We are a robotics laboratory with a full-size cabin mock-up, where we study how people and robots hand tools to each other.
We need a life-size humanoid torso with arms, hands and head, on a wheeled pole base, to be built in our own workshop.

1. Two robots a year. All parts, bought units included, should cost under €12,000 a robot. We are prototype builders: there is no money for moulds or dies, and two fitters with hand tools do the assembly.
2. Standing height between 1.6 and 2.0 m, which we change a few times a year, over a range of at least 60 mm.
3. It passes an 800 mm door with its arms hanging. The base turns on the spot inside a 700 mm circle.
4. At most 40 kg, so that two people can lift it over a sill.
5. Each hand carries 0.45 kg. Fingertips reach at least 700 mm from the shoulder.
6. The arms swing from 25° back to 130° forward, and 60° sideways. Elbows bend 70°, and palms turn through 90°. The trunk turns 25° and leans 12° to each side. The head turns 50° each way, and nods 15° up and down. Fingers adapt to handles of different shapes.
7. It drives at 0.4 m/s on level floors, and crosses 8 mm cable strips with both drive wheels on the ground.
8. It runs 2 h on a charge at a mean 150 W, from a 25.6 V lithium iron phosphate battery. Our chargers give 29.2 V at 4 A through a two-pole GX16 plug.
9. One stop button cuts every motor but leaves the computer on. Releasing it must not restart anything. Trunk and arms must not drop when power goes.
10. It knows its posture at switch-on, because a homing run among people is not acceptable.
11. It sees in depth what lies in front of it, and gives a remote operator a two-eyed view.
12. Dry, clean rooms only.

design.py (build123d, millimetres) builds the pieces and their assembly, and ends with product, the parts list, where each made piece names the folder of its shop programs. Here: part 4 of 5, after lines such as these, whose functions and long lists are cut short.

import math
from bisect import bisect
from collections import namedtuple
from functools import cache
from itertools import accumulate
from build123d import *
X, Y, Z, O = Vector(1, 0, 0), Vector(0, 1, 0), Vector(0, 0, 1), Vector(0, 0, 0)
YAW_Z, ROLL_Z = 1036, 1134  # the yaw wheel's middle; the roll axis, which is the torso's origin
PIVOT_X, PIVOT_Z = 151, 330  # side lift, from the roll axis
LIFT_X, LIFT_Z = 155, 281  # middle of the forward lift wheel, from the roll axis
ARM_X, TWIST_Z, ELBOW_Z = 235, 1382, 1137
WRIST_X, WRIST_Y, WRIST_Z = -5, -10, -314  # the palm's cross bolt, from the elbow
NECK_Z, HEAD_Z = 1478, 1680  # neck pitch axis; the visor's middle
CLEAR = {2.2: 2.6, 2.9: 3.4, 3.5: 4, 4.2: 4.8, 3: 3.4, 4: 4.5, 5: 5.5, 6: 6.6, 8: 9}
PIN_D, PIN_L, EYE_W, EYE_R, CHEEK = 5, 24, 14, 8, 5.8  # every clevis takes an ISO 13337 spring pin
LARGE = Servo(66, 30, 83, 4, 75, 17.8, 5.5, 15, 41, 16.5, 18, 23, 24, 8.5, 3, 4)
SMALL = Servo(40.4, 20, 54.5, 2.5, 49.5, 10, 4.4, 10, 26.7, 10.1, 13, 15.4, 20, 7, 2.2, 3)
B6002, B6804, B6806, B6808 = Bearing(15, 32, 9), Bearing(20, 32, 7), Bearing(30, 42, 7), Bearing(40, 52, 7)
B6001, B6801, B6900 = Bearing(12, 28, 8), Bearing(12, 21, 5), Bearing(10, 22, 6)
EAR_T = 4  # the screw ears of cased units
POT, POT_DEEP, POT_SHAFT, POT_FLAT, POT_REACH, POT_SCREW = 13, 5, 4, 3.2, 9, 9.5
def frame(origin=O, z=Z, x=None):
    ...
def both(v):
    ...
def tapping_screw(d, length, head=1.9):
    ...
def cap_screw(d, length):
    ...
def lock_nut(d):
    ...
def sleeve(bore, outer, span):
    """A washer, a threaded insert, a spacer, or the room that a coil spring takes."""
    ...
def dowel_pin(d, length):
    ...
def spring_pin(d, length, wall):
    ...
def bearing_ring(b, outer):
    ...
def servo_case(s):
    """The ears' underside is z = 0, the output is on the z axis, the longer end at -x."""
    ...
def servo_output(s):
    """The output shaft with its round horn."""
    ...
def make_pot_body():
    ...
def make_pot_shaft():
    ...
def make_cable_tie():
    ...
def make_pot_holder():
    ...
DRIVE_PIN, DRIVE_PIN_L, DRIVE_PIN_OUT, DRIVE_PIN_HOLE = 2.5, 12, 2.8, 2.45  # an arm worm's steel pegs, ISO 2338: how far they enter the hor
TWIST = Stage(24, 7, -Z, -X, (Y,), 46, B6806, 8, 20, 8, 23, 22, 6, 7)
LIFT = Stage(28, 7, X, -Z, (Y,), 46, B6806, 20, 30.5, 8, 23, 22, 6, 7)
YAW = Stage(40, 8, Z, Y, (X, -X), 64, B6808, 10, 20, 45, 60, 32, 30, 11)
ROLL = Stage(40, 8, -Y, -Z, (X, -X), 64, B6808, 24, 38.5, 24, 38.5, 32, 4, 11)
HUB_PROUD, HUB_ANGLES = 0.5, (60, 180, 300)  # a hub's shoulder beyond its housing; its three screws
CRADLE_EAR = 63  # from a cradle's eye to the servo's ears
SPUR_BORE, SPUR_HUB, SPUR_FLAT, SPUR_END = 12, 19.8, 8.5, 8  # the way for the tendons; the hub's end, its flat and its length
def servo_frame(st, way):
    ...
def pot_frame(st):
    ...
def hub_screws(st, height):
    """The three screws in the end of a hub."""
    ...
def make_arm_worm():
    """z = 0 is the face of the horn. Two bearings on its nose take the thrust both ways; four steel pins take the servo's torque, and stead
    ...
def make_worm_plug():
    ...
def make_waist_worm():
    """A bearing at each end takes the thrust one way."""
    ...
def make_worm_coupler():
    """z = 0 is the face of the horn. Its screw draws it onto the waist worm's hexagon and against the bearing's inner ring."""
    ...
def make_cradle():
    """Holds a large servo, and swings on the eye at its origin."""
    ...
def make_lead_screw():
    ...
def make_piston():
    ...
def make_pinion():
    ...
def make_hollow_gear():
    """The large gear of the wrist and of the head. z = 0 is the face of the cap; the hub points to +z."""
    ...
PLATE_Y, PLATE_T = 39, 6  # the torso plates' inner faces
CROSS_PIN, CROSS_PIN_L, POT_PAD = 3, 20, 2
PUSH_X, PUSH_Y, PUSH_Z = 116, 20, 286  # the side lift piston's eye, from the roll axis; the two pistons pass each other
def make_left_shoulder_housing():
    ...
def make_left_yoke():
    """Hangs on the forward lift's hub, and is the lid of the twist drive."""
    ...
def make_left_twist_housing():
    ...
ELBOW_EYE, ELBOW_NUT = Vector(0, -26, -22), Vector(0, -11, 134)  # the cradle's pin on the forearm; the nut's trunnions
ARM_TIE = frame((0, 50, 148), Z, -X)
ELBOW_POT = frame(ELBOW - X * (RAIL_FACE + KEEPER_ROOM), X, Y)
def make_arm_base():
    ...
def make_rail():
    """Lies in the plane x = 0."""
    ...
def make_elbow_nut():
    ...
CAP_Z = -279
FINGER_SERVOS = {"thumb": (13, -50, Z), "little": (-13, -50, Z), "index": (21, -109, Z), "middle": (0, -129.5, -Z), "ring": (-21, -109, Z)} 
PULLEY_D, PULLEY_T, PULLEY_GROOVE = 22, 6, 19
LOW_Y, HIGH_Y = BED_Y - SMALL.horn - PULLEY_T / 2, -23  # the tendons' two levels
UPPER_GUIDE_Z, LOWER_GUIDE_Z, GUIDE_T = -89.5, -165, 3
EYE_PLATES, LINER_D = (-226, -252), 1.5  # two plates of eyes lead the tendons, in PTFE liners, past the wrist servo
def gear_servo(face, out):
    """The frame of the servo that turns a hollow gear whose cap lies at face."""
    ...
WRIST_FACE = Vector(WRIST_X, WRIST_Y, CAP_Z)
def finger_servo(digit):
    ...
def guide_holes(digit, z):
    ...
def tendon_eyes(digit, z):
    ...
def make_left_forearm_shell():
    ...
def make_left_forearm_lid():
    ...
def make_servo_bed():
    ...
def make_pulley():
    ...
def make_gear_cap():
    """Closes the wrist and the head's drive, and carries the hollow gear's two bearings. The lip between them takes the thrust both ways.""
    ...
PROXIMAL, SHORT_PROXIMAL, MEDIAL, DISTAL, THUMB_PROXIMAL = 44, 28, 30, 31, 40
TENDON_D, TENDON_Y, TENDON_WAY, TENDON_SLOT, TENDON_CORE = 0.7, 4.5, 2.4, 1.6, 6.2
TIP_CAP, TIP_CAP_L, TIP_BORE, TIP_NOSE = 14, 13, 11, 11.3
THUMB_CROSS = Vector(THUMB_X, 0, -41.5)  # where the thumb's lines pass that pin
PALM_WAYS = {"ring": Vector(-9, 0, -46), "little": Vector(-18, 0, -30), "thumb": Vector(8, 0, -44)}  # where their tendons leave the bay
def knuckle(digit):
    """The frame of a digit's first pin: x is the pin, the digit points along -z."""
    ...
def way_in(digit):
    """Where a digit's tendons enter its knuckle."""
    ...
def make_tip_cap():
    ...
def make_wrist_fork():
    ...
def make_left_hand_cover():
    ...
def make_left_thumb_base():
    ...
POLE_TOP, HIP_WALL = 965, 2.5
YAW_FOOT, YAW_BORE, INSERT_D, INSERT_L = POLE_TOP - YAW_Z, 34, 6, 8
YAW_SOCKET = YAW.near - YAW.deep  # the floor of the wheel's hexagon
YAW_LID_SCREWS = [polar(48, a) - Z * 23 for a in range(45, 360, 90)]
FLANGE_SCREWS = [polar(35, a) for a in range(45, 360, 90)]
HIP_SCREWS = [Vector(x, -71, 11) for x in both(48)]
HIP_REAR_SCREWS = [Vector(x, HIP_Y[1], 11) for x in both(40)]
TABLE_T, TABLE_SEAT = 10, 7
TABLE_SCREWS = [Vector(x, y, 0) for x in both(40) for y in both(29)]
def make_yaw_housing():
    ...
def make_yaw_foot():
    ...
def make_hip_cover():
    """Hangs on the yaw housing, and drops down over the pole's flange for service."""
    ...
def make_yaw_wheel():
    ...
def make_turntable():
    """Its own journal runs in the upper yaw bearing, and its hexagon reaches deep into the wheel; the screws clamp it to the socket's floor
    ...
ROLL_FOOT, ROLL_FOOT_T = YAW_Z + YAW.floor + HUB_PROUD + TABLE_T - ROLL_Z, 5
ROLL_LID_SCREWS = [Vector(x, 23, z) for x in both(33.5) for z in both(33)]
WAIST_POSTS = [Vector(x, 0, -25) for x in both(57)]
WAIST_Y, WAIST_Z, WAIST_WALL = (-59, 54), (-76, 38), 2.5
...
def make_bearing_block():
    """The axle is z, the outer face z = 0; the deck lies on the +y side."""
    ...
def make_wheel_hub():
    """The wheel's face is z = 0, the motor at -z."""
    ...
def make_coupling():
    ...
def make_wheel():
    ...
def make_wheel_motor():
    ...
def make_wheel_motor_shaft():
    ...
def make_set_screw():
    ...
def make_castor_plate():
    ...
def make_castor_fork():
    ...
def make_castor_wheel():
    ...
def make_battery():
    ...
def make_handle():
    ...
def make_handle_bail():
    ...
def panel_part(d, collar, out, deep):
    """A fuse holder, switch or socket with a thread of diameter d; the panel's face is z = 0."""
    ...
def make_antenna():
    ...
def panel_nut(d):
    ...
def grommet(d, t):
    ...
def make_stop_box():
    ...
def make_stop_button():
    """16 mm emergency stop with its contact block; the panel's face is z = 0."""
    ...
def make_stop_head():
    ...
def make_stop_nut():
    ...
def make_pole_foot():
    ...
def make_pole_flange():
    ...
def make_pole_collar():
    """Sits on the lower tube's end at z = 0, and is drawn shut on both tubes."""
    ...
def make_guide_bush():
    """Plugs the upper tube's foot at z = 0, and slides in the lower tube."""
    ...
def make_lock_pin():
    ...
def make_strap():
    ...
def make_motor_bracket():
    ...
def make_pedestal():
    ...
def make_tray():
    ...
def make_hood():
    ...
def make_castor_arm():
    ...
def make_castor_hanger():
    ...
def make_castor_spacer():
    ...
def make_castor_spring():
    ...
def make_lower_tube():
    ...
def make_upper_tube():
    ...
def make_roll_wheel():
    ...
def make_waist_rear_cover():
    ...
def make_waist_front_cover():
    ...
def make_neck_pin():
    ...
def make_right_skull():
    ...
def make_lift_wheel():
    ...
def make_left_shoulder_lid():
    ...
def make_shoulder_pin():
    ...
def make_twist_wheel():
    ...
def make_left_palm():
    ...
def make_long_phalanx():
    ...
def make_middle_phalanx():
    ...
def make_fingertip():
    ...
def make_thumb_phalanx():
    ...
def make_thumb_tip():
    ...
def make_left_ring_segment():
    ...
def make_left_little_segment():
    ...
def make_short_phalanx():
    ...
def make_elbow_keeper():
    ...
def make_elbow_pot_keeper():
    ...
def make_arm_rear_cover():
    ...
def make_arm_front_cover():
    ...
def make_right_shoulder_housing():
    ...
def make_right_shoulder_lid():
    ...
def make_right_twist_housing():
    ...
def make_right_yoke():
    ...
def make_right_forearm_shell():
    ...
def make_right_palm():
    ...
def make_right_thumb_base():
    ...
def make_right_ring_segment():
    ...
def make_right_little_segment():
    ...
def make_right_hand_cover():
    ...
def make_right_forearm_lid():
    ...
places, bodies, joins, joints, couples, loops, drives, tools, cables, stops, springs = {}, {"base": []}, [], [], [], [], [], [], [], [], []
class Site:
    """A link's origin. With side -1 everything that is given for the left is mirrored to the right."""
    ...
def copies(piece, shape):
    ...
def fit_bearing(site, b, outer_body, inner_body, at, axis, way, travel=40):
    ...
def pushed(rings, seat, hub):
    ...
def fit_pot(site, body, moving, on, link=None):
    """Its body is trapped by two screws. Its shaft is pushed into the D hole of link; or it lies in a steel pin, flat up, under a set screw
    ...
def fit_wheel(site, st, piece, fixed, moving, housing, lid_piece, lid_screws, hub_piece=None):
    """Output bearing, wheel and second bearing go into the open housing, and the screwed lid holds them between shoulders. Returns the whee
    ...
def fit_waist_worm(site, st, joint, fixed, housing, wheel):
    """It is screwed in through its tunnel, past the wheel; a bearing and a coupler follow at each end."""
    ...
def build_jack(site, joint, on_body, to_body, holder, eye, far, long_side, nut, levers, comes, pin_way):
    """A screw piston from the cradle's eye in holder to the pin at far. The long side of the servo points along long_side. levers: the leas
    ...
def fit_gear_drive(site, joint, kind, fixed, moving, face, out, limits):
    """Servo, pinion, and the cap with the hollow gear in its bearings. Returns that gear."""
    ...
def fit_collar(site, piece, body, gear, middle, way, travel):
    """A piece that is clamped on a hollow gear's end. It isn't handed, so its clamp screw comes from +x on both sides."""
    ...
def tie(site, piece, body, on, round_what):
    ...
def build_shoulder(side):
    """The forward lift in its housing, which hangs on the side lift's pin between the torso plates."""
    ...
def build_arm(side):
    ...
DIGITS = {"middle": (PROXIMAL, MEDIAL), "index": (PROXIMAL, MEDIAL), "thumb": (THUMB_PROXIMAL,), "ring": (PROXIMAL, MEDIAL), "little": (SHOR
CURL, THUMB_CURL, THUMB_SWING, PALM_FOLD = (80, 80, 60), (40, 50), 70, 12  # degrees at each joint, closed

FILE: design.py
def build_wheel_drive(side):
    site = Site(Z * AXLE_Z, side)
    wheel, on_axle = f"{site.hand.lower()} wheel", lambda x: frame(X * x, X, -Y)
    site.hinge(wheel, "base", wheel, X * WHEEL_X, X)
    site.group()
    carrier = site.put("Bearing block", "base", site.upright(frame(X * BLOCK_X, X, Y)))
    rings = [fit_bearing(site, B6002, "base", wheel, X * (BLOCK_X - k * B6002.wide), X, X) for k in (2, 1)]
    hub = site.put("Wheel hub", wheel, on_axle(WHEEL_X), X, 70)
    for pair in rings:
        pushed(pair, carrier, hub)
    site.fit_group(f"{wheel} bearing", -Z, 60)
    site.screws("Bolt M6x16", "base", [Vector(BLOCK_X - BLOCK_T / 2, y, DECK_TOP - AXLE_Z) for y in both(BLOCK_PITCH / 2)], Z)
    coupling = site.put("Coupling", wheel, site.upright(on_axle(COUPLING_X)), -X, 20)
    site.group()
    site.put("Motor bracket", "base", frame(X * MOTOR_X, Z, X))
    motor = site.unit(("Wheel motor", "Wheel motor shaft"), ("base", wheel), on_axle(MOTOR_X), -X, 30)
    site.screws("Screw M3x8", "base", [on_axle(MOTOR_X + MOTOR_BRACKET.t).from_local_coords(p) for p in MOTOR_SCREWS], X)
    site.fit_group(f"{wheel} motor", -X, 25)
    site.screws("Screw M4x10", "base", [p + Vector(MOTOR_X, 0, DECK_TOP - AXLE_Z) for p in BRACKET_FOOT], Z)
    site.screws("Screw M4x12", wheel, [Vector(COUPLING_X + p.Z, -side * p.X, -p.Y) for p in COUPLING_SCREWS], -Z)
    joins.extend([coupling, shaft, "clamp"] for shaft in (hub, motor[1]))
    tyre = site.put("Wheel", wheel, on_axle(WHEEL_X), X, 30)
    site.screws("Screw M5x14", wheel, [on_axle(WHEEL_X + WHEEL_WEB).from_local_coords(p) for p in WHEEL_SCREWS], X, 60)
    drives.append({"joint": wheel, "by": motor, "rated": 3, "peak": 7, "speed": 230})  # the driver holds it to 0.4 m/s and 0.5 m/s2
    return [wheel, tyre]


def build_castor(name, body, y, bolt, grip):
    """grip: what lies between the castor's plate and the heads of its bolts."""
    site = Site((0, y, CASTOR_H))
    fork, wheel, trailing = f"{name} castor", f"{name} castor wheel", frame(O, Z, -Y)
    parts = site.unit(("Castor plate", "Castor fork", "Castor wheel"), (body, fork, wheel), (None, trailing, trailing), -Z, 40)
    site.screws(bolt, body, [p + Z * grip for p in CASTOR_HOLES], Z, 60)
    site.screws("Nut M8", body, [p - Z * CASTOR_PLATE[2] for p in CASTOR_HOLES], -Z, 15)
    site.hinge(fork, body, fork, O, Z)
    site.hinge(wheel, fork, wheel, trailing.from_local_coords(CASTOR_AXLE), X)
    return [wheel, parts[2]]


def build_front_castor():
    site = Site((0, -CASTOR_Y, CASTOR_H))
    site.step([site.copy("Castor spacer", "base", frame(p)) for p in CASTOR_HOLES], -Z, 20)
    return build_castor("front", "base", -CASTOR_Y, "Bolt M8x45", DECK_TOP - CASTOR_H)


def build_rear_castor(deck):
    """Two nuts take the springs' preload, about 90 N at the castor, and set its height."""
    site, arm = Site(), "castor arm"
    site.hinge(arm, "base", arm, SWING, X, [0, SWING_LIFT])
    site.put("Castor hanger", "base", None, -Z, 40)
    site.screws("Screw M4x8", "base", [p + Z * (DECK_Z - SWING_T) for p in HANGER_SCREWS], -Z, 60)
    site.screws("Spring bolt", "base", [p + Z * DECK_TOP for p in SPRING_BOLTS], Z, 60)
    for p in SPRING_BOLTS:
        low = p + Z * (DECK_Z - SPRING_L)
        springs.append({"copy": site.put("Castor spring", "base", frame(low), -Z, 50), "from": ["base", p + Z * DECK_Z], "to": [arm, low]})
    site.group()
    lever = site.put("Castor arm", arm)
    wheel = build_castor("rear", arm, CASTOR_Y, "Bolt M8x16", SWING_T)
    site.fit_group(arm, -Z, 50)
    site.screws("Bolt M8x110", "base", [SWING - X * (HANGER_W / 2)], -X, 115)
    site.screws("Nut M8", "base", [SWING + X * (HANGER_W / 2)], X, 20)
    nuts = site.screws("Nut M8", "base", [p + Z * CASTOR_H for p in SPRING_BOLTS], -Z, 20)
    stops.extend([{"joint": arm, "at": 0, "between": [lever, nuts[0]]}, {"joint": arm, "at": SWING_LIFT, "between": [f"Bolt M8x16-{len(CASTOR_HOLES)}", deck]}])
    return wheel


def build_base():
    """Returns the four wheels."""
    site = Site()
    deck = site.put("Deck", "base", Pos(0, 0, DECK_Z))
    wheels = [build_wheel_drive(1), build_wheel_drive(-1), build_front_castor(), build_rear_castor(deck)]
    for piece, at, pitch in (("Motor driver", DRIVER_AT, DRIVER_EARS), ("Computer", COMPUTER_AT, COMPUTER_EARS), ("Brake relay", RELAY_AT, RELAY_EARS)):
        site.put(piece, "base", frame(at, -Z, X), -Z, 50)
        site.screws("Screw M4x8", "base", ears(at - Z * EAR_T, pitch), -Z, 50)
    site.group()
    site.put("Pedestal", "base", Pos(0, 0, DECK_TOP))
    site.put("Pole foot", "base", Pos(0, 0, PEDESTAL_TOP))
    through_bolt(site, "Bolt M6x20", "Nut M6", "base", [p + Z * (PEDESTAL_TOP + (FOOT_T - PEDESTAL.t) / 2) for p in FOOT_SCREWS], Z, FOOT_T + PEDESTAL.t)
    site.fit_group("pedestal", Z, 40)
    through_bolt(site, "Bolt M6x20", "Nut M6", "base", [p + Z * (DECK_TOP + (PEDESTAL.t - DECK_T) / 2) for p in PEDESTAL_SCREWS], Z, PEDESTAL.t + DECK_T)
    tray = site.put("Tray", "base", Pos(0, 0, DECK_TOP))
    for piece, on, wall in (("Deck grommet", frame(DECK_WAY + Z * DECK_Z), deck), *(("Riser grommet", frame(p + Y * (BOX_Y[0] + 1), Y), tray) for p in (RISER_WAY, STOP_WAY))):
        joins.append([site.put(piece, "base", on, on.z_dir, 8), wall, "snap"])
    site.put("Charging diode", "base", frame(DIODE_AT, -Y, X), -Y, 20)
    site.screws("Screw M4x6", "base", ears(DIODE_AT + Y * BOX_T, DIODE_EARS), Y, 20)
    site.put("Battery", "base", Pos(BATTERY_AT), Z, 140)
    site.screws("Screw M4x10", "base", ears(BATTERY_AT + Z * EAR_T, BATTERY_EARS), Z, 140)
    site.put("Contactor", "base", frame(CONTACTOR_AT, Z, Y), Z, 140)
    site.screws("Screw M4x10", "base", ears(CONTACTOR_AT + Z * EAR_T, CONTACTOR_EARS, Y), Z, 140)
    for piece, (x, z, d) in PANEL.items():
        on = frame((x, BOX_Y[1] - 1, z), Y)
        site.put(piece, "base", on, Y, 40)
        site.put(f"Panel nut M{d}", "base", on.offset(-BOX_T), -Y, 35)
    site.group()
    site.put("Hood", "base", Pos(0, 0, DECK_TOP))
    site.put("Antenna", "base", frame(ANTENNA_AT, -X, Z), -X, 20)
    site.put("Antenna nut", "base", frame(ANTENNA_AT + X * BOX_T, -X, Z), X, 20)
    site.fit_group("hood", Z, 140)
    site.screws("Screw M4x6", "base", [p + Z * (DECK_TOP + BOX_T) for p in HOOD_SCREWS], Z)
    site.unit(("Handle", "Handle bail"), ("base", "base"), Pos(0, BOX_MID, BOX_TOP), Z, 30)
    site.screws("Screw 2.9x6.5", "base", ears(Vector(0, BOX_MID, BOX_TOP + 1.5), HANDLE_PITCH), Z)
    return wheels


def through_bolt(site, piece, nut, body, at, way, grip):
    site.screws(piece, body, [p + way * (grip / 2) for p in at], way, grip + 30)
    site.screws(nut, body, [p - way * (grip / 2) for p in at], -way, 20)


def build_pole():
    """The height is set by hand: the lock pin carries the body while the key bolt is moved and the collar is shut."""
    site = Site()
    lower = site.put("Lower tube", "base", Pos(0, 0, LOWER_Z))
    through_bolt(site, "Bolt M6x65", "Nut M6", "base", [Z * (PEDESTAL_TOP + FOOT_BOLT)], -X, FOOT_HUB)
    site.group()
    upper = site.put("Upper tube", "base", Pos(0, 0, UPPER_Z))
    bush = site.put("Guide bush", "base", Pos(0, 0, UPPER_Z), -Z, 30)
    site.fit_group("upper tube", Z, 250)
    collar = site.put("Pole collar", "base", Pos(0, 0, COLLAR_Z), Z, 250)
    joins.append([site.put("Lock pin", "base", Pos(0, 0, LOCK_Z), X, 60), upper, "snap"])
    through_bolt(site, "Bolt M6x55", "Nut M6", "base", [Z * KEY_Z], KEY_WAY, KEY_GRIP)
    clamp = [p + Z * COLLAR_Z for p in COLLAR_SCREWS]
    for way in both(Y):
        site.screws("Washer M5", "base", [p + way * (COLLAR_GRIP / 2) for p in clamp], way, 25)
    through_bolt(site, "Bolt M5x35", "Nut M5", "base", clamp, Y, COLLAR_GRIP + 2 * WASHER_T)
    joins.extend([collar, tube, "clamp"] for tube in (lower, upper))
    site.group()
    on = frame(STOP_AT, -Y, X)
    site.put("Stop box", "base", on)
    site.unit(("Stop button", "Stop head"), ("base", "base"), on.offset(STOP_BOX[2]), -Y, 40)
    site.put("Stop nut", "base", on.offset(STOP_BOX[2]), Y, 40)
    site.fit_group("stop", -Y, 30)
    site.screws("Screw 3.5x13", "base", [STOP_AT + p + Y * STOP_PLATE for p in STOP_SCREWS], Y)
    for z in STRAP_Z:
        tie(site, "Strap", "base", Pos(0, 0, z - STRAP_W / 2), lower)
    flange = site.put("Pole flange", "base", frame(Z * POLE_TOP, -Z, Y))
    through_bolt(site, "Bolt M6x60", "Nut M6", "base", [Z * (POLE_TOP - FLANGE_BOLT)], -Y, FLANGE_HUB)
    joins.extend([[bush, upper, "glue"], [lower, "Pole foot-1", "glue"], [upper, flange, "glue"]])


def build_waist():
    site = Site(Z * YAW_Z)
    site.hinge("waist yaw", "base", "waist", O, Z, [-30, 30])
    site.group()
    housing = site.put("Yaw housing", "base")
    wheel, foot = fit_wheel(site, YAW, "Yaw wheel", "base", "waist", housing, "Yaw foot", YAW_LID_SCREWS, "Turntable")
    site.screws("Screw 3.5x19", "waist", hub_screws(YAW, YAW_SOCKET + TABLE_SEAT), Z, 70)
    joins.extend([insert, foot, "press"] for insert in site.screws("Insert M5", "base", [p + Z * YAW_FOOT for p in FLANGE_SCREWS], -Z, 15))
    fit_pot(site, "base", "waist", pot_frame(YAW), wheel)
    fit_waist_worm(site, YAW, "waist yaw", "base", housing, wheel)
    site.put("Hip cover", "base", None, -Z, 100)
    site.screws("Screw 2.9x9.5", "base", HIP_SCREWS, -Y)
    site.screws("Screw 2.9x9.5", "base", HIP_REAR_SCREWS, Y)
    site.fit_group("hip", Z, 30)
    site.screws("Screw M5x14", "base", [p + Z * (YAW_FOOT - FLANGE_T) for p in FLANGE_SCREWS], -Z, 70)

    site = Site(Z * ROLL_Z)
    site.hinge("waist roll", "waist", "torso", O, Y, [-15, 15])
    site.group()
    housing = site.put("Roll housing", "waist")
    wheel, _ = fit_wheel(site, ROLL, "Roll wheel", "waist", "torso", housing, "Roll lid", ROLL_LID_SCREWS)
    fit_waist_worm(site, ROLL, "waist roll", "waist", housing, wheel)
    site.fit_group("roll drive", Z, 30)
    site.screws("Screw 3.5x13", "waist", [p + Z * (ROLL_FOOT + ROLL_FOOT_T) for p in TABLE_SCREWS], Z, 120)


def build_torso():
    site = Site(Z * ROLL_Z)
    hub_end = ROLL.floor + HUB_PROUD + PLATE_T + 2
    back = site.put("Back plate", "torso", None, Y, 30)
    site.screws("Screw 3.5x19", "torso", hub_screws(ROLL, -hub_end), Y)
    webs = {}
    for side in (1, -1):
        half = Site(Z * ROLL_Z, side)
        half.group()
        webs[side] = half.put("Torso web", "torso", frame(O, Z, X))
        half.put("Converter", "torso", frame((-WEB_X, 0, CONVERTER_Z), X, Z), X, 20)
        half.screws("Screw 3.5x13", "torso", ears(Vector(EAR_T - WEB_X, 0, CONVERTER_Z), CONVERTER_EARS, Z), X)
        half.fit_group(f"{half.hand.lower()} side lift's web", -Y, 100)
    site.screws("Screw 3.5x16", "torso", [p + Y * PLATE_FACE for p in web_screws()], Y)
    for side, web in webs.items():
        half = Site(Z * ROLL_Z, side)
        h = half.hand.lower()
        half.hinge(f"{h} side lift", "torso", f"{h} shoulder", Vector(PIVOT_X, 0, PIVOT_Z), -Y, [0, 70])
        build_jack(half, f"{h} side lift", "torso", f"{h} shoulder", web, *(Vector(x, side * PUSH_Y, PUSH_Z) for x in (JACK_X, PUSH_X)), -Z, "Piston", (44, 56), Z, -Y)
    site.put("Neck base", "torso", None, Z, 80)
    site.screws("Screw 3.5x16", "torso", [p + Y * PLATE_FACE for p in NECK_SCREWS], Y)
    site.group()
    front = site.put("Front plate", "torso")
    site.put("Depth camera", "torso", frame((0, -PLATE_FACE, SENSOR_Z), -Y, X), -Y, 20)
    site.screws("Screw M4x10", "torso", ears(Vector(0, -PLATE_Y, SENSOR_Z), SENSOR_PITCH), Y)
    site.put("USB hub", "torso", frame((0, USB_HUB_Y, USB_HUB_Z), Y, Z), Y, 20)
    site.screws("Screw 3.5x13", "torso", ears(Vector(0, USB_HUB_Y + EAR_T, USB_HUB_Z), USB_HUB_EARS, Z), Y)
    site.fit_group("front plate", -Y, 40)
    site.screws("Screw 3.5x19", "torso", hub_screws(ROLL, hub_end), -Y)
    site.screws("Screw 3.5x16", "torso", [p - Y * PLATE_FACE for p in web_screws() + NECK_SCREWS], -Y)
    site.put("Waist rear cover", "waist", None, Y, 70)
    site.screws("Screw 3.5x13", "waist", [p + Y * WAIST_Y[1] for p in WAIST_POSTS], Y)
    site.put("Waist front cover", "waist", None, -Y, 70)
    fit_pot(site, "waist", "torso", BELLY_POT, front)
    site.put("Belly ring", "waist", None, -Y, 30)
    site.screws("Screw 3.5x16", "waist", [p + Y * (WAIST_Y[0] - 4) for p in WAIST_POSTS], -Y)
    for piece, at, spots in (("Controller", CONTROLLER_AT, CONTROLLER_HOLES), ("Servo board", BOARD_AT, BOARD_HOLES)):
        for on in (on_back(at, 1), on_back(at, -1)):
            site.put(piece, "torso", on, Y, 30)
            site.screws("Screw 2.9x9.5", "torso", [on.from_local_coords(p + Z * BOARD_T) for p in spots], Y)
    for half in (site, Site(Z * ROLL_Z, -1)):
        tie(half, "Cable tie", "torso", half.upright(TORSO_TIE), back)


def build_neck_and_head():
    site = Site(Z * ROLL_Z)
    site.hinge("neck", "torso", "neck", Z * NECK, X, [-20, 20])
    bracket = site.put("Neck bracket", "torso", None, Y, 30)
    site.screws("Screw 2.9x13", "torso", BRACKET_SCREWS, Y, 50)
    build_jack(site, "neck", "torso", "neck", bracket, NECK_EYE, NECK_LEVER, -Y, "Piston", (68, 80), Y, X)
    for side in (1, -1):
        half = Site(Z * ROLL_Z, side)
        joins.append([half.put("Microphone", "torso", mic_frame(), -Y, 15), "Neck base-1", "glue"])

    site = Site(Z * NECK_Z)
    post = site.put("Neck post", "neck", None, Z, 60)
    pin = site.put("Neck pin", "neck", frame(X * NECK_CHEEK, X, Y), X, 75)
    joins.append([site.pin("Cross pin", "neck", post, O, -Y, CROSS_PIN_L), pin, "press"])
    fit_pot(site, "torso", "neck", frame(-X * NECK_CHEEK, X, Y))
    site.pin("Clevis pin", "neck", post, NECK_LEVER - Z * NECK, X, PIN_L)
    gear = fit_gear_drive(site, "head", "Head", "neck", "head", NECK_FACE, Z, [-60, 60])

    site = Site(Z * HEAD_Z)
    fit_collar(site, "Head frame", "head", gear, Z * (FRAME_LOW + SPUR_END / 2), Z, 110)
    for at in CAMERAS:
        site.put("Camera", "head", camera_frame(at), -Y, 20)
        site.screws("Screw 2.2x6.5", "head", [camera_frame(at).from_local_coords(p + Z * 2) for p in CAMERA_HOLES], -Y)
    for side in (1, -1):
        half = Site(Z * HEAD_Z, side)
        half.put(f"{half.hand} skull", "head", None, X, 90)
        half.screws("Screw 2.9x9.5", "head", SKULL_SCREWS, X)
    site.put("Face plate", "head", None, -Y, 80)
    site.screws("Screw 2.9x9.5", "head", FACE_SCREWS, -Y, 50)
    site.put("Visor", "head", None, -Y, 130)
    for way in both(X):
        site.screws("Screw 2.9x9.5", "head", [VISOR_SCREW + way * (VISOR_PAD + 2.5)], way, 25)


def fit_torso_covers():
    site = Site(Z * ROLL_Z)
    for piece, way, spots in (("Chest cover", -Y, CHEST_SCREWS), ("Band", -Y, BAND_SCREWS), ("Back cover", Y, BACK_COVER_SCREWS), ("Hatch", Y, HATCH_SCREWS)):
        site.put(piece, "torso", None, way, 130)
        site.screws("Screw 2.9x9.5", "torso", spots, way, 90)


def lay(site, d, finish, *runs):
    """A cable through the points of each run, (body, point, point, ...); at each point it heads from the one before to the one after."""
    way = [(body, site.point(p)) for body, *points in runs for p in points]
    heading = lambda k: (way[min(k + 1, len(way) - 1)][1] - way[max(k - 1, 0)][1]).normalized()
    cables.append({"d": d, "finish": finish, "through": [[body, p, heading(k)] for k, (body, p) in enumerate(way)]})


TENDON_LANE = {"thumb": 3, "index": 1.5, "middle": 0, "ring": -1.5, "little": -3}  # side by side through the wrist


def lay_tendons(side):
    """Two lines to each digit: the front one closes it, the rear one opens it. From the servo bed through the wrist each runs in a liner, which is bonded into its eyes."""
    site, palm = Site((ARM_X, 0, ELBOW_Z), side), Vector(WRIST_X, WRIST_Y, WRIST_Z)
    h = site.hand.lower()
    for digit, lengths in DIGITS.items():
        name, (x, z, _), lane = f"{h} {digit}", FINGER_SERVOS[digit], TENDON_LANE[digit]
        for k, face in enumerate(both(1)):
            across, start = Y * (face * TENDON_Y), Vector(x - face * (PULLEY_GROOVE + TENDON_D) / 2, LOW_Y, z)
            guides = [guide_holes(digit, g)[k] + Z * dz for g in (UPPER_GUIDE_Z, LOWER_GUIDE_Z) if g < z for dz in (2, -2)]
            beside = [tendon_eyes(digit, plate + dz)[k] for plate in EYE_PLATES for dz in (2, -2)]
            bore = [palm + Vector(lane, 4 * face, CAP_Z - WRIST_Z + dz) for dz in (15, 8, -22)]
            bay = [Vector(lane, 0, 0), Vector(lane, 0, -14)] + ([Vector(6, 0, -64), Vector(13, 0, -71), Vector(23, 0, -73)] if digit == "index" else [Vector(3, 0, -34), Vector(5, 0, -41)] * (digit == "thumb"))
            runs = [(f"{name} pulley", start, start - Z * 3), (f"{h} forearm", *guides, *beside), (f"{h} hand", *bore, *(palm + p + across for p in bay))]
            on, holder = knuckle(digit), {"thumb": f"{name} base", "ring": f"{name} segment", "little": f"{name} segment"}.get(digit, f"{h} hand")
            if digit in PALM_WAYS:
                run = way_in(digit) - PALM_WAYS[digit]
                runs.append((f"{h} hand", *(palm + PALM_WAYS[digit] + run.normalized() * s + across for s in (2, 6))))
                if digit == "thumb" and face > 0:
                    runs.append((holder, palm + THUMB_CROSS + Y * (TENDON_CORE + TENDON_D / 2)))
                runs.append((holder, palm + way_in(digit) - run.normalized() * 2 + across))
            else:
                runs.append((holder, palm + on.origin + on.z_dir * 15 + across))
            runs.append((holder, palm + on.origin + on.z_dir * 7 + across))
            for n, length in enumerate((*lengths, DISTAL), 1):
                over_core = [palm + on.origin + Y * (TENDON_CORE + TENDON_D / 2)] * (face > 0)
                runs.append((f"{name} {n}", *over_core, *(palm + on.origin - on.z_dir * s + across for s in (8, length - 8 if n <= len(lengths) else DISTAL - TIP_CAP_L - 4))))
                on = on.offset(-length)
            lay(site, TENDON_D, "white plastic", *runs)
            lay(site, LINER_D, "white plastic", (f"{h} forearm", *guides[-2:], *beside), (f"{h} hand", *bore))


JACKET, RED, LEAD = "black rubber", "red rubber", "#3a2a22 rubber"
FLAT, WIRE, THIN_USB = 1.5, 3.5, 3  # a flat servo lead; 4 mm2 single core; a slim USB cable


def servo_lead(s, on, short_end=False):
    """Where the lead leaves a servo's case."""
    return on.from_local_coords((s.axis if short_end else s.axis - s.long, 0, 4 - s.down))


def jack_lead(eye, far, long_side):
    way = (far - eye).normalized()
    return servo_lead(LARGE, frame(eye + way * CRADLE_EAR, way, way.cross(way.cross(long_side))))


def plug(side, at, x, y, high):
    """A place on one of the two boards at "at", in the terms of the left side."""
    return Vector(at.X - side * x, at.Y + high, at.Z + y)


def board_plug(side, p):
    """Where a lead leaves a socket of the servo board."""
    return plug(side, BOARD_AT, p.X, p.Y, 10), plug(side, BOARD_AT, p.X, p.Y, 20)


def lay_supply():
    site, (l, w, h) = Site(), BATTERY
    plus, minus = (BATTERY_AT + Vector(l / 2 - 6, y, h + 3) for y in (w / 2 - 14, 14 - w / 2))
    fuse, switch, socket, logic, charge, reset = (Vector(x, BOX_Y[1] - 1 - deep, z) for (x, z, _), deep in zip(PANEL.values(), (34, 24, 16, 34, 34, 18)))
    stud = lambda x, y: CONTACTOR_AT + Vector(x, y, CONTACTOR[2])
    flank = lambda x, z: CONTACTOR_AT + Vector(x, CONTACTOR[0] / 2, z)
    driver = lambda x, y: DRIVER_AT + Vector(x, y, -12)
    computer = lambda x, y: COMPUTER_AT + Vector(x, y, -16)
    diode = lambda z: DIODE_AT + Vector(12, -DIODE[2] / 2, z * DIODE[1] / 2)
    stop = frame(STOP_AT, -Y, X).from_local_coords((3, 1, STOP_BOX[2] - 28))
    relay = lambda x, y, z: RELAY_AT + Vector(x, y, z)
    hub = lambda x: Vector(x, USB_HUB_Y + 12, ROLL_Z + USB_HUB_Z - USB_HUB[0] / 2)
    converter = Vector(WEB_X - 20, 12, ROLL_Z + CONVERTER_Z - CONVERTER[0] / 2)
    lay(site, WIRE, RED, ("base", plus, (70, 157, 236), (81, 159, 226), fuse + Vector(-6, 16, 0)))
    lay(site, WIRE, RED, ("base", fuse, (89, 126, 209), (88, 121, 223), (90, 131, 236), switch))
    lay(site, WIRE, RED, ("base", switch + X * 5, (106, 138, 232), (110, 111, 214), stud(9, 14)))
    lay(site, WIRE, JACKET, ("base", minus, (73, 74, 235), (89, 76, 209), stud(-9, -17)))
    lay(site, 3, RED, ("base", socket - X * 3, (82, 153, 171), (70, 160, 170), (58, 171, 170), (42, 172, 175), diode(-1)))
    lay(site, 3, RED, ("base", diode(1), (42, 172, 216), (55, 171.5, 214), (65, 169, 205), (70, 163, 200), charge + Vector(0, 16, 6)))
    lay(site, 3, RED, ("base", charge, (73, 133, 189), (82, 129, 194), (88, 135, 199), fuse - Z * 4))
    lay(site, 3, JACKET, ("base", socket + X * 3, (103, 148, 175), (103, 128, 186), (84, 106, 196), (76, 87, 232), minus + Y))
    lay(site, 5, JACKET, ("base", flank(-4, 42), (89, 133, 166), (89, 143, 148), (91, 140, 127), (89, 119, 112), (88, 50, 121), (88, -20, 123), driver(-20, DRIVER[1] / 2)))
    lay(site, 2, RED, ("base", switch - X * 5, (83, 151, 233), (80, 151, 230), logic + Vector(4, 10, 4)))
    lay(site, 2, RED, ("base", logic, (70, 133, 212), (74, 126, 190), flank(-11, 44)))
    lay(site, 3, JACKET, ("base", reset, (76, 146, 248), (94, 130, 247), (104, 124, 215), (104, 127, 186), flank(11, 44)))
    lay(site, 4, JACKET, ("base", flank(-11, 34), (83, 134, 167), (84, 148, 157), (87, 150, 139), (87, 148, 124), (76, 125, 116), (66, 62, 118), (24, 30, 120), (-9, -1, 120), (-60, -34, 114), computer(30, COMPUTER[1] / 2)))
    lay(site, 3, JACKET, ("base", flank(7, 40), (100, 130, 163), (99, 139, 148), (97, 142, 126), (90, 126, 105), (70, 62, 108), (14, 18, 112), (12, -60, 122), relay(12, RELAY[1] / 2, -8)))
    lay(site, 4, JACKET, ("base", relay(RELAY[0] / 2, 0, -16), (50, -140, 111), (82, -133, 113), driver(-20, -DRIVER[1] / 2)))
    lay(site, 4, JACKET,
        ("base", CONTACTOR_AT + Vector(7, -CONTACTOR[0] / 2, 40), (101, 66, 180), (97, 58, 197), (95, 48, 204), (90, 34, 212), (60, 32, 240), (32, 27, 280), (17, 21, 335), (10.2, 20.3, 399), (10.2, 20.3, 680),
         (21.6, 12.5, 692), (24.6, -4.3, 704), (18, -18.4, 714), (9, -27, 721), stop))
    lay(site, 5, JACKET, ("base", driver(-DRIVER[0] / 2, 22), (34, -52, 104), (8, -28, 98), (10, -4, 100), Vector(MOTOR_X - MOTOR_L, 0, AXLE_Z)))
    lay(site, 5, JACKET, ("base", driver(-DRIVER[0] / 2, 16), (24, -62, 104), (-6, -30, 98), (-10, -4, 100), Vector(MOTOR_L - MOTOR_X, 0, AXLE_Z)))
    lay(site, WIRE, JACKET, ("base", computer(COMPUTER[0] / 2, -24), (0, -108, 110), driver(-DRIVER[0] / 2, -22)))
    lay(site, 2, JACKET, ("base", ANTENNA_AT + X * 9, (-101, 65, 225), (-97, 75, 241), (-60, 130, 243), (40, 138, 246), (66, 134, 236), (64, 128, 200), (77, 142, 168), (91, 151, 140), (90, 151, 124), (74, 140, 120), (60, 66, 123), (10, 34, 124), (-24, 0, 123), (-70, -28, 122), computer(10, COMPUTER[1] / 2)))
    lay(site, 6, JACKET,
        ("base", stud(-4, 0), (86, 96, 218), (60, 98, 243), (23, 92, 244), (5, 70, 242), (3, 43, 245), (7, 26, 266), (9, 25, 321), (5, 24, 399), (4, 24, 680), (4, 28, 745), (4, 29, 820), (5, 42, 900), (8, 93, 970)),
        ("torso", (11, 114, 1061), (10, 85, 1140), (7, 63, 1179), (7, 39, 1195), (24, 16, 1214), converter))
    lay(site, 4.5, JACKET,
        ("base", computer(-10, COMPUTER[1] / 2), (-120, -32, 110), (-70, -28, 108), (-18, -22, 112), (6, 10, 108), (60, 56, 98), (76, 130, 96), (91, 150, 108), (96, 147, 136), (85, 141, 164), (81, 126, 204), (72, 120, 234), (44, 114, 245), (5, 101, 241), (-4, 71, 242), (-3, 41, 243),
         (-15, 25, 263), (-29, 31, 298), (-10, 24, 370), (-5, 24, 398), (-5, 24, 680), (-5, 28, 745), (-5, 29, 820), (-5, 40, 900), (-6, 90, 970)),
        ("torso", (-8, 110, 1060), (-6, 82, 1140), (-4, 60, 1188), (-3, 36, 1202), (-2, 0, 1240), hub(0)))
    lay(site, 3, JACKET,
        ("base", stud(-11, 16), (78, 108, 220), (56, 106, 243), (16, 97, 246), (0, 74, 247), (-1, 46, 248.5), (-1, 31, 270), (-1, 28, 399), (-1, 28, 680), (-1, 32, 745), (-1, 33, 820), (0, 46, 900), (1, 96, 970)),
        ("torso", (1, 116, 1060), (2, 87, 1140), (-11, 62, 1190), (-12, 36, 1203), (-12, 0, 1240), hub(-12)))
    lay(site, 6, JACKET, ("torso", converter - Y * 28, (44, -18, 1236), (3, -21, 1212), (-37, -17, 1223), Vector(-converter.X, converter.Y - 28, converter.Z)))

def lay_torso_leads(side):
    site = Site(Z * ROLL_Z, side)
    h, other = ("left", "right")[::side]
    hub = lambda x, z: Vector(x, USB_HUB_Y + USB_HUB[2], USB_HUB_Z + z)
    head = Z * (HEAD_Z - ROLL_Z)
    lay(site, THIN_USB, JACKET, ("torso", hub(12, -22), (14, -6, 146), (14, 6, 110), (16, 26, 76), (19, 46, 70), (36, 57, 72), plug(side, CONTROLLER_AT, -11, -CONTROLLER[1] / 2 - 6, 7)))
    lay(site, FLAT, LEAD, ("torso", *board_plug(side, MOTOR_PLUGS["side lift"]), (54 + 12 * side, 78, 230), (34, 70, 210), (19, 47, 204), (18, 35, 206), (29, 8, 208)), (f"{other} side lift cradle", (40, -side * 18, 224), jack_lead(Vector(-JACK_X, -side * PUSH_Y, PUSH_Z), Vector(-PUSH_X, -side * PUSH_Y, PUSH_Z), -Z)))
    lay(site, FLAT, LEAD, ("torso", Vector(PIVOT_X, PLATE_FACE + POT_PAD + POT_DEEP, PIVOT_Z), (143, 56, 317), (122, 50, 307), (104, 52, 311), (66, 55, 314), (56, 38, 315), (40, 14, 314)), (f"{h} side lift cradle", Vector(JACK_X + CRADLE_EAR + 10, side * PUSH_Y, PUSH_Z + LARGE.axis)))
    lay(site, FLAT, LEAD, ("torso", mic_frame().origin + Y * 5, mic_frame().origin + Y * 22, (62, -4, 358), (61, 24, 324), (61, 42, 319), (76, 52, 311), (90, 66, 300), (100, 76, 280), (98, 72, 216), (92, 68, 190), plug(side, CONTROLLER_AT, -side * 24, 28, 10)))
    lay(site, THIN_USB, JACKET,
        ("head", head + CAMERAS[1], (37, -35, 561), (38, -35, 589), (41, -35, 616), (16, -16, 628), (3, -2, 616)),
        ("neck", (2, 0, 596), (2, 0, 568), (15, -3, 552), (15, -2, 516), (4, 0, 480), (3, 0, 400), (3, 13, 376), (9, 30, 366)),
        ("torso", (13, 47, 349), (16, 56, 303), (12, 58, 255), (16, 56, 212), (12, 42, 198), (10, 0, 198), hub(8, 18)))


def lay_waist_leads():
    """The roll hangs on the left board, the yaw on the right one. A two-core lead joins the second motor to the first."""
    left, right, yaw = Site(Z * ROLL_Z), Site(Z * ROLL_Z, -1), Z * (YAW_Z - ROLL_Z)
    across = lambda *half: [*half, *(Vector(-p[0], p[1], p[2]) for p in reversed(half))]
    lay(left, FLAT, LEAD, ("torso", *board_plug(1, MOTOR_PLUGS["waist"]), (97, 74, 218), (102, 68, 190), (107, 54, 114), (105, 50, 72), (96, 30, 62)), ("waist", (72, 16, 74), (66, 6, 54), (100, 8, 24), servo_lead(LARGE, servo_frame(ROLL, X))))
    lay(left, FLAT, LEAD, ("waist", BELLY_POT.origin + Vector(1, -0.8, -POT / 2), (1, -55, -18), (8, -53, -32), (30, -48, -46), (70, -28, -46), Vector(ROLL.mount + 26, -LARGE.wide / 2, -36)))
    lay(left, FLAT, LEAD, ("waist", *across((ROLL.mount + 26, -LARGE.wide / 2, -52), (72, -27, -53), (30, -44, -54))))
    lay(right, FLAT, LEAD, ("base", yaw + servo_lead(LARGE, servo_frame(YAW, X), short_end=True), (96, 78, -91), (98, 96, -92), (118, 98, -126), (136, 96, -112)), ("torso", (118, 89, -30), (82, 63, 40), (106, 64, 115), (97, 77, 196), (62, 80, 222), *board_plug(-1, MOTOR_PLUGS["waist"])[::-1]))
    lay(right, FLAT, LEAD, ("base", yaw + Vector(2, 0, -YAW.lid), (2, 5, -163), (2, 35, -162), (26, 50, -153), (56, 50, -128), yaw + Vector(YAW.mount + 16, 40, -LARGE.wide / 2)))
    lay(right, FLAT, LEAD, ("base", *across((YAW.mount + 16, 35, yaw.Z - LARGE.wide / 2), (72, 40, -120), (54, 54, -126), (24, 62, -128))))


def lay_single_leads():
    left, right = Site(Z * ROLL_Z), Site(Z * ROLL_Z, -1)
    for site in (left, right):
        for pole, finish in ((-1, RED), (1, JACKET)):
            end = plug(site.side, BOARD_AT, TERMINAL.X + pole * 4.8, TERMINAL.Y - 6.5, 6)
            lay(site, WIRE, finish, ("torso", (end.X - 8, 16, CONVERTER_Z + CONVERTER[0] / 2), (end.X - 7, 27, 202), (end.X - 4, 43, 205), (end.X - 1, 52, 209), end))
        ribbon = board_plug(site.side, RIBBON)
        lay(site, FLAT, "grey rubber", ("torso", plug(site.side, CONTROLLER_AT, 0, CONTROLLER[1] / 2 - 3, 10), (60, 76, 202), (ribbon[0].X, 86, 226), (ribbon[0].X, 83, 262), *ribbon[::-1]))
    lay(left, THIN_USB, JACKET, ("torso", Vector(0, -PLATE_FACE, SENSOR_Z), (5, -34, 131), (10, -27, 138), Vector(12, USB_HUB_Y + 12, USB_HUB_Z - USB_HUB[0] / 2)))
    lay(left, FLAT, LEAD, ("torso", *board_plug(1, MOTOR_PLUGS["neck"]), (76, 90, 280), (40, 88, 232), (18, 60, 202), (4, 42, 200), (0, 14, 194)), ("neck cradle", (0, 6, 160), (0, 14, 143), jack_lead(NECK_EYE, NECK_LEVER, -Y)))
    lay(right, FLAT, LEAD, ("torso", Vector(NECK_CHEEK + POT_DEEP, 0, NECK), (46, 4, 339), (52, 30, 320), (50, 50, 316), (32, 72, 300), (30, 74, 230)), ("neck cradle", NECK_EYE + Vector(LARGE.wide / 2, -14, CRADLE_EAR + 10)))
    lay(right, FLAT, LEAD, ("torso", *board_plug(-1, SERVO_PLUGS[0]), (70, 76, 302), (26, 62, 316), (13, 52, 345)), ("neck", (4, 33, 374), (2, 11, 382), (-1, 5, 409), (0, 4, 490), Z * NECK + gear_servo(NECK_FACE, Z).from_local_coords((-19, 0, -SMALL.down))))


def lay_arm_leads(side):
    site, lift, twist = Site(Z * ROLL_Z, side), Vector(LIFT_X, 0, LIFT_Z), Vector(ARM_X, 0, TWIST_Z - ROLL_Z)
    h, elbow = site.hand.lower(), Vector(ARM_X, 0, ELBOW_Z - ROLL_Z)
    shoulder, yoke, arm, fore, cradle = (f"{h} {link}" for link in ("shoulder", "yoke", "upper arm", "forearm", "elbow cradle"))
    tied = lambda x, y: [TORSO_TIE.from_local_coords((x, y, z)) for z in both(4)]
    in_arm = lambda x, y: [elbow + ARM_TIE.from_local_coords((x, y, z)) for z in (8, -4)]
    lay(site, FLAT, LEAD, ("torso", *board_plug(side, MOTOR_PLUGS["forward lift"]), (103, 70, 280), (126, 60, 286)), (shoulder, (134, 70, 308), (140, 84, 326), (156, 88, 308), lift + servo_lead(LARGE, servo_frame(LIFT, Y))))
    lay(site, FLAT, LEAD, (shoulder, lift - X * LIFT.lid, (126, -1, 273), (121, 7, 248), (130, 56, 251), lift + Vector(-LARGE.wide / 2, 78, -26)))
    lay(site, FLAT, LEAD, ("torso", *board_plug(side, MOTOR_PLUGS["twist"]), (100, 83, 250), *tied(-1.5, 7), (135, 84, 224), (158, 104, 196), (168, 130, 128)), (yoke, (194, 168, 88), (238, 180, 118), (256, 130, 198), (258, 95, 241), twist + servo_lead(LARGE, servo_frame(TWIST, Y))))
    lay(site, FLAT, LEAD, (yoke, twist + Z * TWIST.lid, (233, 6, 278), (228, 26, 280), (228, 56, 276), twist + Vector(-6, 76, LARGE.wide / 2)))
    fork, elbow_lead = Vector(0, 37, -72), jack_lead(ELBOW_EYE, ELBOW_NUT, Y)
    lay(site, 6, JACKET,
        ("torso", *board_plug(side, SERVO_PLUGS[3]), (76 - 18 * side, 88, 258), (96 - 4 * side, 82, 241), *tied(0, 3), (141, 75, 220), (162, 76, 195), (165, 92, 130)),
        (arm, (183, 138, 80), (228, 168, 102), (231, 132, 170), (234, 76, 190), (235, 53, 178), *in_arm(0, 3), (239, 38, 112), (238, 52, 67), (235, 44, 35), (234, 46, 9), (232, 70, -12)),
        (fore, (233, 86, -36), (235, 77, -59), (236, 48, -67), elbow + fork))
    lay(site, FLAT, LEAD,
        ("torso", *board_plug(side, MOTOR_PLUGS["elbow"]), (101, 82, 242), *tied(1.5, 7), (144, 84, 218), (171, 80, 201), (174, 93, 131)),
        (arm, (188, 136, 85), (223, 162, 107), (225, 131, 174), (229, 74, 194), (233, 48, 181), *in_arm(0, 7), (232, 36, 112), (231, 48, 67), (228, 46, 40)),
        (cradle, (226, 42, 16), (231, 38, 2), elbow + elbow_lead))

    site = Site((ARM_X, 0, ELBOW_Z), side)
    lay(site, FLAT, LEAD, (arm, ELBOW_POT.origin - X * POT_DEEP, (-45, 15, 9), (-46, 25, 9), (-36, 33, 7), (-28, 33, 15), (-26, 36, 28)), (cradle, (-18, 43, 29), (-16, 42, 16), (-10, 40, 7), (-2, 35, 2), elbow_lead - X * 2))
    lead = lambda digit: servo_lead(SMALL, finger_servo(digit))
    lay(site, FLAT, LEAD, (fore, fork, (2, 37, -83), (9, 33, -86), lead("thumb")))
    lay(site, FLAT, LEAD, (fore, fork, (-6, 40, -85), (-12, 32, -90), lead("little")))
    lay(site, FLAT, LEAD, (fore, fork, (0, 32, -88), lead("middle")))
    lay(site, FLAT, LEAD, (fore, fork, (4, 41, -105), (9, 35, -140), (14, 30, -145), lead("index")))
    lay(site, FLAT, LEAD, (fore, fork, (-4, 37, -100), (-6, 37, -140), (-15, 32, -146), lead("ring")))
    lay(site, FLAT, LEAD, (fore, fork, (0, 36, -110), (-2, 32, -170), (-5, 28, -208), servo_lead(SMALL, gear_servo(WRIST_FACE, -Z), short_end=True)))


def tapped(d, pitch, a, b, male=False):
    return {"male": male, "d": d, "pitch": pitch, "from": list(a), "to": list(b)}


def horn_thread(s):
    return [tapped(s.screw, 0.7 if s is LARGE else 0.5, Z * s.horn, Z * (s.up - 1.5))]


def panel_thread(d, male):
    return [tapped(d, 1, O, -Z * (9 if male else 3), male)]


def forming_thread(d, length):
    return [tapped(d, -0.45 * d, O, -Z * length, male=True)]


def work_cycle():
    def arms(**angles):
        return {f"{h} {joint.replace('_', ' ')}": angle for joint, angle in angles.items() for h in ("left", "right")}

    def grip(share):
        return arms(thumb=share * THUMB_SWING, **{finger: share * CURL[0] for finger in DIGITS if finger != "thumb"})

    rest = {d["joint"]: 0 for d in drives if "wheel" not in d["joint"]}
    moves = [({"roll": 300, "neck": 15, "head": -25, **arms(side_lift=20, elbow=40)}, 1.5),
             ({"waist yaw": -20, "waist roll": -6, **arms(forward_lift=35, side_lift=10, twist=-15, elbow=60, wrist=80)}, 1.5),
             (grip(0.7), 0.6),
             ({"waist yaw": 25, "waist roll": 6, "neck": -8, "head": 35, **arms(forward_lift=95, side_lift=35, twist=10, elbow=25, wrist=10)}, 2),
             (grip(0), 0.6),
             ({"roll": 0, **rest}, 1.8)]
    poses = accumulate((move for move, _ in moves), lambda pose, move: {**pose, **move}, initial=rest)
    return [{"move": pose, "seconds": seconds} for pose, (_, seconds) in zip(list(poses)[1:], moves)]


if __name__ == "__main__":
    wheels = build_base()
    build_pole()
    build_waist()
    build_torso()
    build_neck_and_head()
    for side in (1, -1):
        build_shoulder(side)
        build_arm(side)
        lay_tendons(side)
        lay_arm_leads(side)
        lay_torso_leads(side)
    lay_supply()
    lay_waist_leads()
    lay_single_leads()
    fit_torso_covers()

    assembly = Compound(children=[
        *copies("Deck", make_deck()),  # Deck
        *copies("Bearing block", make_bearing_block()),  # Bearing block
        *copies("Bearing 6002 outer", bearing_ring(B6002, outer=True)),  # Bearing 6002 outer
        *copies("Bearing 6002 inner", bearing_ring(B6002, outer=False)),  # Bearing 6002 inner
        *copies("Wheel hub", make_wheel_hub()),  # Wheel hub
        *copies("Coupling", make_coupling()),  # Coupling
        *copies("Motor bracket", make_motor_bracket()),  # Motor bracket
        *copies("Wheel motor", make_wheel_motor()),  # Wheel motor
        *copies("Wheel motor shaft", make_wheel_motor_shaft()),  # Wheel motor shaft
        *copies("Screw M3x8", cap_screw(3, 8)),  # Screw M3x8
        *copies("Screw M4x8", cap_screw(4, 8)),  # Screw M4x8
        *copies("Screw M4x12", cap_screw(4, 12)),  # Screw M4x12
        *copies("Set screw", make_set_screw()),  # Set screw
        *copies("Wheel", make_wheel()),  # Wheel
        *copies("Screw M5x14", cap_screw(5, 14)),  # Screw M5x14
        *copies("Castor plate", make_castor_plate()),  # Castor plate
        *copies("Castor fork", make_castor_fork()),  # Castor fork
        *copies("Castor wheel", make_castor_wheel()),  # Castor wheel
        *copies("Castor spacer", make_castor_spacer()),  # Castor spacer
        *copies("Castor hanger", make_castor_hanger()),  # Castor hanger
        *copies("Castor arm", make_castor_arm()),  # Castor arm
        *copies("Castor spring", make_castor_spring()),  # Castor spring
        *copies("Bolt M8x16", cap_screw(8, 16)),  # Bolt M8x16
        *copies("Bolt M8x45", cap_screw(8, 45)),  # Bolt M8x45
        *copies("Spring bolt", cap_screw(8, 45)),  # Spring bolt
        *copies("Bolt M8x110", cap_screw(8, 110)),  # Bolt M8x110
        *copies("Nut M8", lock_nut(8)),  # Nut M8
        *copies("Brake relay", eared_box(RELAY, RELAY_EARS, CLEAR[4])),  # Brake relay
        *copies("Motor driver", eared_box(DRIVER, DRIVER_EARS, CLEAR[4], fins=7)),  # Motor driver
        *copies("Computer", eared_box(COMPUTER, COMPUTER_EARS, CLEAR[4], fins=9)),  # Computer
        *copies("Pedestal", make_pedestal()),  # Pedestal
        *copies("Pole foot", make_pole_foot()),  # Pole foot
        *copies("Bolt M6x20", cap_screw(6, 20)),  # Bolt M6x20
        *copies("Nut M6", lock_nut(6)),  # Nut M6
        *copies("Bolt M6x16", cap_screw(6, 16)),  # Bolt M6x16
        *copies("Tray", make_tray()),  # Tray
        *copies("Deck grommet", grommet(GROMMET_D, DECK_T + BOX_T)),  # Deck grommet
        *copies("Riser grommet", grommet(GROMMET_D - 4, BOX_T)),  # Riser grommet
        *copies("Battery", make_battery()),  # Battery
        *copies("Screw M4x10", cap_screw(4, 10)),  # Screw M4x10
        *copies("Contactor", eared_box(CONTACTOR, CONTACTOR_EARS, CLEAR[4])),  # Contactor
        *copies("Fuse holder", panel_part(PANEL["Fuse holder"][2], 19, 12, 34)),  # Fuse holder
        *copies("Panel nut M14", panel_nut(14)),  # Panel nut M14
        *copies("Main switch", panel_part(PANEL["Main switch"][2], 25, 6, 24)),  # Main switch
        *copies("Panel nut M20", panel_nut(20)),  # Panel nut M20
        *copies("Charging socket", panel_part(PANEL["Charging socket"][2], 20, 7, 16)),  # Charging socket
        *copies("Panel nut M16", panel_nut(16)),  # Panel nut M16
        *copies("Logic fuse", panel_part(PANEL["Logic fuse"][2], 19, 12, 34)),  # Logic fuse
        *copies("Charging fuse", panel_part(PANEL["Charging fuse"][2], 19, 12, 34)),  # Charging fuse
        *copies("Charging diode", eared_box(DIODE, DIODE_EARS, 4)),  # Charging diode
        *copies("Reset button", panel_part(PANEL["Reset button"][2], 14, 3, 18)),  # Reset button
        *copies("Panel nut M12", panel_nut(12)),  # Panel nut M12
        *copies("Hood", make_hood()),  # Hood
        *copies("Antenna", make_antenna()),  # Antenna
        *copies("Antenna nut", panel_nut(ANTENNA_D)),  # Antenna nut
        *copies("Screw M4x6", cap_screw(4, 6)),  # Screw M4x6
        *copies("Handle", make_handle()),  # Handle
        *copies("Handle bail", make_handle_bail()),  # Handle bail
        *copies("Screw 2.9x6.5", tapping_screw(2.9, 6.5)),  # Screw 2.9x6.5
        *copies("Stop box", make_stop_box()),  # Stop box
        *copies("Stop button", make_stop_button()),  # Stop button
        *copies("Stop head", make_stop_head()),  # Stop head
        *copies("Stop nut", make_stop_nut()),  # Stop nut
        *copies("Screw 3.5x13", tapping_screw(3.5, 13)),  # Screw 3.5x13
        *copies("Lower tube", make_lower_tube()),  # Lower tube
        *copies("Bolt M6x65", cap_screw(6, 65)),  # Bolt M6x65
        *copies("Pole collar", make_pole_collar()),  # Pole collar
        *copies("Upper tube", make_upper_tube()),  # Upper tube
        *copies("Guide bush", make_guide_bush()),  # Guide bush
        *copies("Bolt M6x55", cap_screw(6, 55)),  # Bolt M6x55
        *copies("Washer M5", sleeve(5.3, 10, (0, WASHER_T))),  # Washer M5
        *copies("Lock pin", make_lock_pin()),  # Lock pin
        *copies("Bolt M5x35", cap_screw(5, 35)),  # Bolt M5x35
        *copies("Nut M5", lock_nut(5)),  # Nut M5
        *copies("Strap", make_strap()),  # Strap
        *copies("Pole flange", make_pole_flange()),  # Pole flange
        *copies("Bolt M6x60", cap_screw(6, 60)),  # Bolt M6x60
        *copies("Yaw housing", make_yaw_housing()),  # Yaw housing
        *copies("Waist worm", make_waist_worm()),  # Waist worm
        *copies("Worm coupler", make_worm_coupler()),  # Worm coupler
        *copies("Bearing 6001 outer", bearing_ring(B6001, outer=True)),  # Bearing 6001 outer
        *copies("Bearing 6001 inner", bearing_ring(B6001, outer=False)),  # Bearing 6001 inner
        *copies("Washer screw 4.2x19", tapping_screw(4.2, 19, head=3)),  # Washer screw 4.2x19
        *copies("Bearing 6808 outer", bearing_ring(B6808, outer=True)),  # Bearing 6808 outer
        *copies("Bearing 6808 inner", bearing_ring(B6808, outer=False)),  # Bearing 6808 inner
        *copies("Yaw wheel", make_yaw_wheel()),  # Yaw wheel
        *copies("Yaw foot", make_yaw_foot()),  # Yaw foot
        *copies("Insert M5", sleeve(5, INSERT_D, (-INSERT_L, 0))),  # Insert M5
        *copies("Screw 3.5x16", tapping_screw(3.5, 16)),  # Screw 3.5x16
        *copies("Pot body", make_pot_body()),  # Pot body
        *copies("Pot shaft", make_pot_shaft()),  # Pot shaft
        *copies("Washer screw 2.9x6.5", tapping_screw(2.9, 6.5, head=3)),  # Washer screw 2.9x6.5
        *copies("Large servo case", servo_case(LARGE)),  # Large servo case
        *copies("Large servo output", servo_output(LARGE)),  # Large servo output
        *copies("Screw 4.2x13", tapping_screw(4.2, 13)),  # Screw 4.2x13
        *copies("Hip cover", make_hip_cover()),  # Hip cover
        *copies("Screw 2.9x9.5", tapping_screw(2.9, 9.5)),  # Screw 2.9x9.5
        *copies("Turntable", make_turntable()),  # Turntable
        *copies("Screw 3.5x19", tapping_screw(3.5, 19)),  # Screw 3.5x19
        *copies("Roll housing", make_roll_housing()),  # Roll housing
        *copies("Roll wheel", make_roll_wheel()),  # Roll wheel
        *copies("Roll lid", make_roll_lid()),  # Roll lid
        *copies("Back plate", make_back_plate()),  # Back plate
        *copies("Torso web", make_torso_web()),  # Torso web
        *copies("Converter", eared_box(CONVERTER, CONVERTER_EARS, CLEAR[3.5], fins=7)),  # Converter
        *copies("Cradle", make_cradle()),  # Cradle
        *copies("Clevis pin", spring_pin(5, 24, 0.5)),  # Clevis pin
        *copies("Lead screw", make_lead_screw()),  # Lead screw
        *copies("Screw M4x70", cap_screw(4, 70)),  # Screw M4x70
        *copies("Piston", make_piston()),  # Piston
        *copies("Neck base", make_neck_base()),  # Neck base
        *copies("Front plate", make_front_plate()),  # Front plate
        *copies("Depth camera", make_depth_camera()),  # Depth camera
        *copies("USB hub", eared_box(USB_HUB, USB_HUB_EARS, CLEAR[3.5])),  # USB hub
        *copies("Waist rear cover", make_waist_rear_cover()),  # Waist rear cover
        *copies("Waist front cover", make_waist_front_cover()),  # Waist front cover
        *copies("Belly ring", make_belly_ring()),  # Belly ring
        *copies("Controller", make_controller()),  # Controller
        *copies("Servo board", make_servo_board()),  # Servo board
        *copies("Cable tie", make_cable_tie()),  # Cable tie
        *copies("Neck bracket", make_neck_bracket()),  # Neck bracket
        *copies("Screw 2.9x13", tapping_screw(2.9, 13)),  # Screw 2.9x13
        *copies("Microphone", make_microphone()),  # Microphone
        *copies("Neck post", make_neck_post()),  # Neck post
        *copies("Neck pin", make_neck_pin()),  # Neck pin
        *copies("Cross pin", spring_pin(3, 20, 0.6)),  # Cross pin
        *copies("Pot holder", make_pot_holder()),  # Pot holder
        *copies("Washer screw 2.9x13", tapping_screw(2.9, 13, head=3)),  # Washer screw 2.9x13
        *copies("Head servo case", servo_case(SMALL)),  # Head servo case
        *copies("Head servo output", servo_output(SMALL)),  # Head servo output
        *copies("Pinion", make_pinion()),  # Pinion
        *copies("Screw M3x12", cap_screw(3, 12)),  # Screw M3x12
        *copies("Gear cap", make_gear_cap()),  # Gear cap
        *copies("Bearing 6804 outer", bearing_ring(B6804, outer=True)),  # Bearing 6804 outer
        *copies("Bearing 6804 inner", bearing_ring(B6804, outer=False)),  # Bearing 6804 inner
        *copies("Hollow gear", make_hollow_gear()),  # Hollow gear
        *copies("Head frame", make_head_frame()),  # Head frame
        *copies("Camera", make_camera()),  # Camera
        *copies("Screw 2.2x6.5", tapping_screw(2.2, 6.5)),  # Screw 2.2x6.5
        *copies("Left skull", make_left_skull()),  # Left skull
        *copies("Right skull", make_right_skull()),  # Right skull
        *copies("Face plate", make_face_plate()),  # Face plate
        *copies("Visor", make_visor()),  # Visor
        *copies("Left shoulder housing", make_left_shoulder_housing()),  # Left shoulder housing
        *copies("Bearing 6806 outer", bearing_ring(B6806, outer=True)),  # Bearing 6806 outer
        *copies("Bearing 6806 inner", bearing_ring(B6806, outer=False)),  # Bearing 6806 inner
        *copies("Lift wheel", make_lift_wheel()),  # Lift wheel
        *copies("Left shoulder lid", make_left_shoulder_lid()),  # Left shoulder lid
        *copies("Arm worm", make_arm_worm()),  # Arm worm
        *copies("Drive pin", dowel_pin(DRIVE_PIN, DRIVE_PIN_L)),  # Drive pin
        *copies("Bearing 6900 outer", bearing_ring(B6900, outer=True)),  # Bearing 6900 outer
        *copies("Bearing 6900 inner", bearing_ring(B6900, outer=False)),  # Bearing 6900 inner
        *copies("Worm plug", make_worm_plug()),  # Worm plug
        *copies("Shoulder pin", make_shoulder_pin()),  # Shoulder pin
        *copies("Left twist housing", make_left_twist_housing()),  # Left twist housing
        *copies("Twist wheel", make_twist_wheel()),  # Twist wheel
        *copies("Left yoke", make_left_yoke()),  # Left yoke
        *copies("Arm base", make_arm_base()),  # Arm base
        *copies("Rail", make_rail()),  # Rail
        *copies("Bearing 6801 outer", bearing_ring(B6801, outer=True)),  # Bearing 6801 outer
        *copies("Bearing 6801 inner", bearing_ring(B6801, outer=False)),  # Bearing 6801 inner
        *copies("Left forearm shell", make_left_forearm_shell()),  # Left forearm shell
        *copies("Elbow nut", make_elbow_nut()),  # Elbow nut
        *copies("Servo bed", make_servo_bed()),  # Servo bed
        *copies("Standard servo case", servo_case(SMALL)),  # Standard servo case
        *copies("Standard servo output", servo_output(SMALL)),  # Standard servo output
        *copies("Pulley", make_pulley()),  # Pulley
        *copies("Wrist fork", make_wrist_fork()),  # Wrist fork
        *copies("Left palm", make_left_palm()),  # Left palm
        *copies("Long phalanx", make_long_phalanx()),  # Long phalanx
        *copies("Finger pin", spring_pin(2, 14, 0.2)),  # Finger pin
        *copies("Middle phalanx", make_middle_phalanx()),  # Middle phalanx
        *copies("Fingertip", make_fingertip()),  # Fingertip
        *copies("Finger cap", make_tip_cap()),  # Finger cap
        *copies("Left thumb base", make_left_thumb_base()),  # Left thumb base
        *copies("Palm pin", spring_pin(4, 55, 0.8)),  # Palm pin
        *copies("Thumb phalanx", make_thumb_phalanx()),  # Thumb phalanx
        *copies("Thumb pin", spring_pin(2, 16, 0.2)),  # Thumb pin
        *copies("Thumb tip", make_thumb_tip()),  # Thumb tip
        *copies("Thumb cap", make_tip_cap()),  # Thumb cap
        *copies("Left ring segment", make_left_ring_segment()),  # Left ring segment
        *copies("Left little segment", make_left_little_segment()),  # Left little segment
        *copies("Short phalanx", make_short_phalanx()),  # Short phalanx
        *copies("Left hand cover", make_left_hand_cover()),  # Left hand cover
        *copies("Screw 2.2x9.5", tapping_screw(2.2, 9.5)),  # Screw 2.2x9.5
        *copies("Bolt M6x50", cap_screw(6, 50)),  # Bolt M6x50
        *copies("Left forearm lid", make_left_forearm_lid()),  # Left forearm lid
        *copies("Elbow keeper", make_elbow_keeper()),  # Elbow keeper
        *copies("Elbow pot keeper", make_elbow_pot_keeper()),  # Elbow pot keeper
        *copies("Arm rear cover", make_arm_rear_cover()),  # Arm rear cover
        *copies("Arm front cover", make_arm_front_cover()),  # Arm front cover
        *copies("Right shoulder housing", make_right_shoulder_housing()),  # Right shoulder housing
        *copies("Right shoulder lid", make_right_shoulder_lid()),  # Right shoulder lid
        *copies("Right twist housing", make_right_twist_housing()),  # Right twist housing
        *copies("Right yoke", make_right_yoke()),  # Right yoke
        *copies("Right forearm shell", make_right_forearm_shell()),  # Right forearm shell
        *copies("Right palm", make_right_palm()),  # Right palm
        *copies("Right thumb base", make_right_thumb_base()),  # Right thumb base
        *copies("Right ring segment", make_right_ring_segment()),  # Right ring segment
        *copies("Right little segment", make_right_little_segment()),  # Right little segment
        *copies("Right hand cover", make_right_hand_cover()),  # Right hand cover
        *copies("Right forearm lid", make_right_forearm_lid()),  # Right forearm lid
        *copies("Chest cover", make_chest_cover()),  # Chest cover
        *copies("Band", make_band()),  # Band
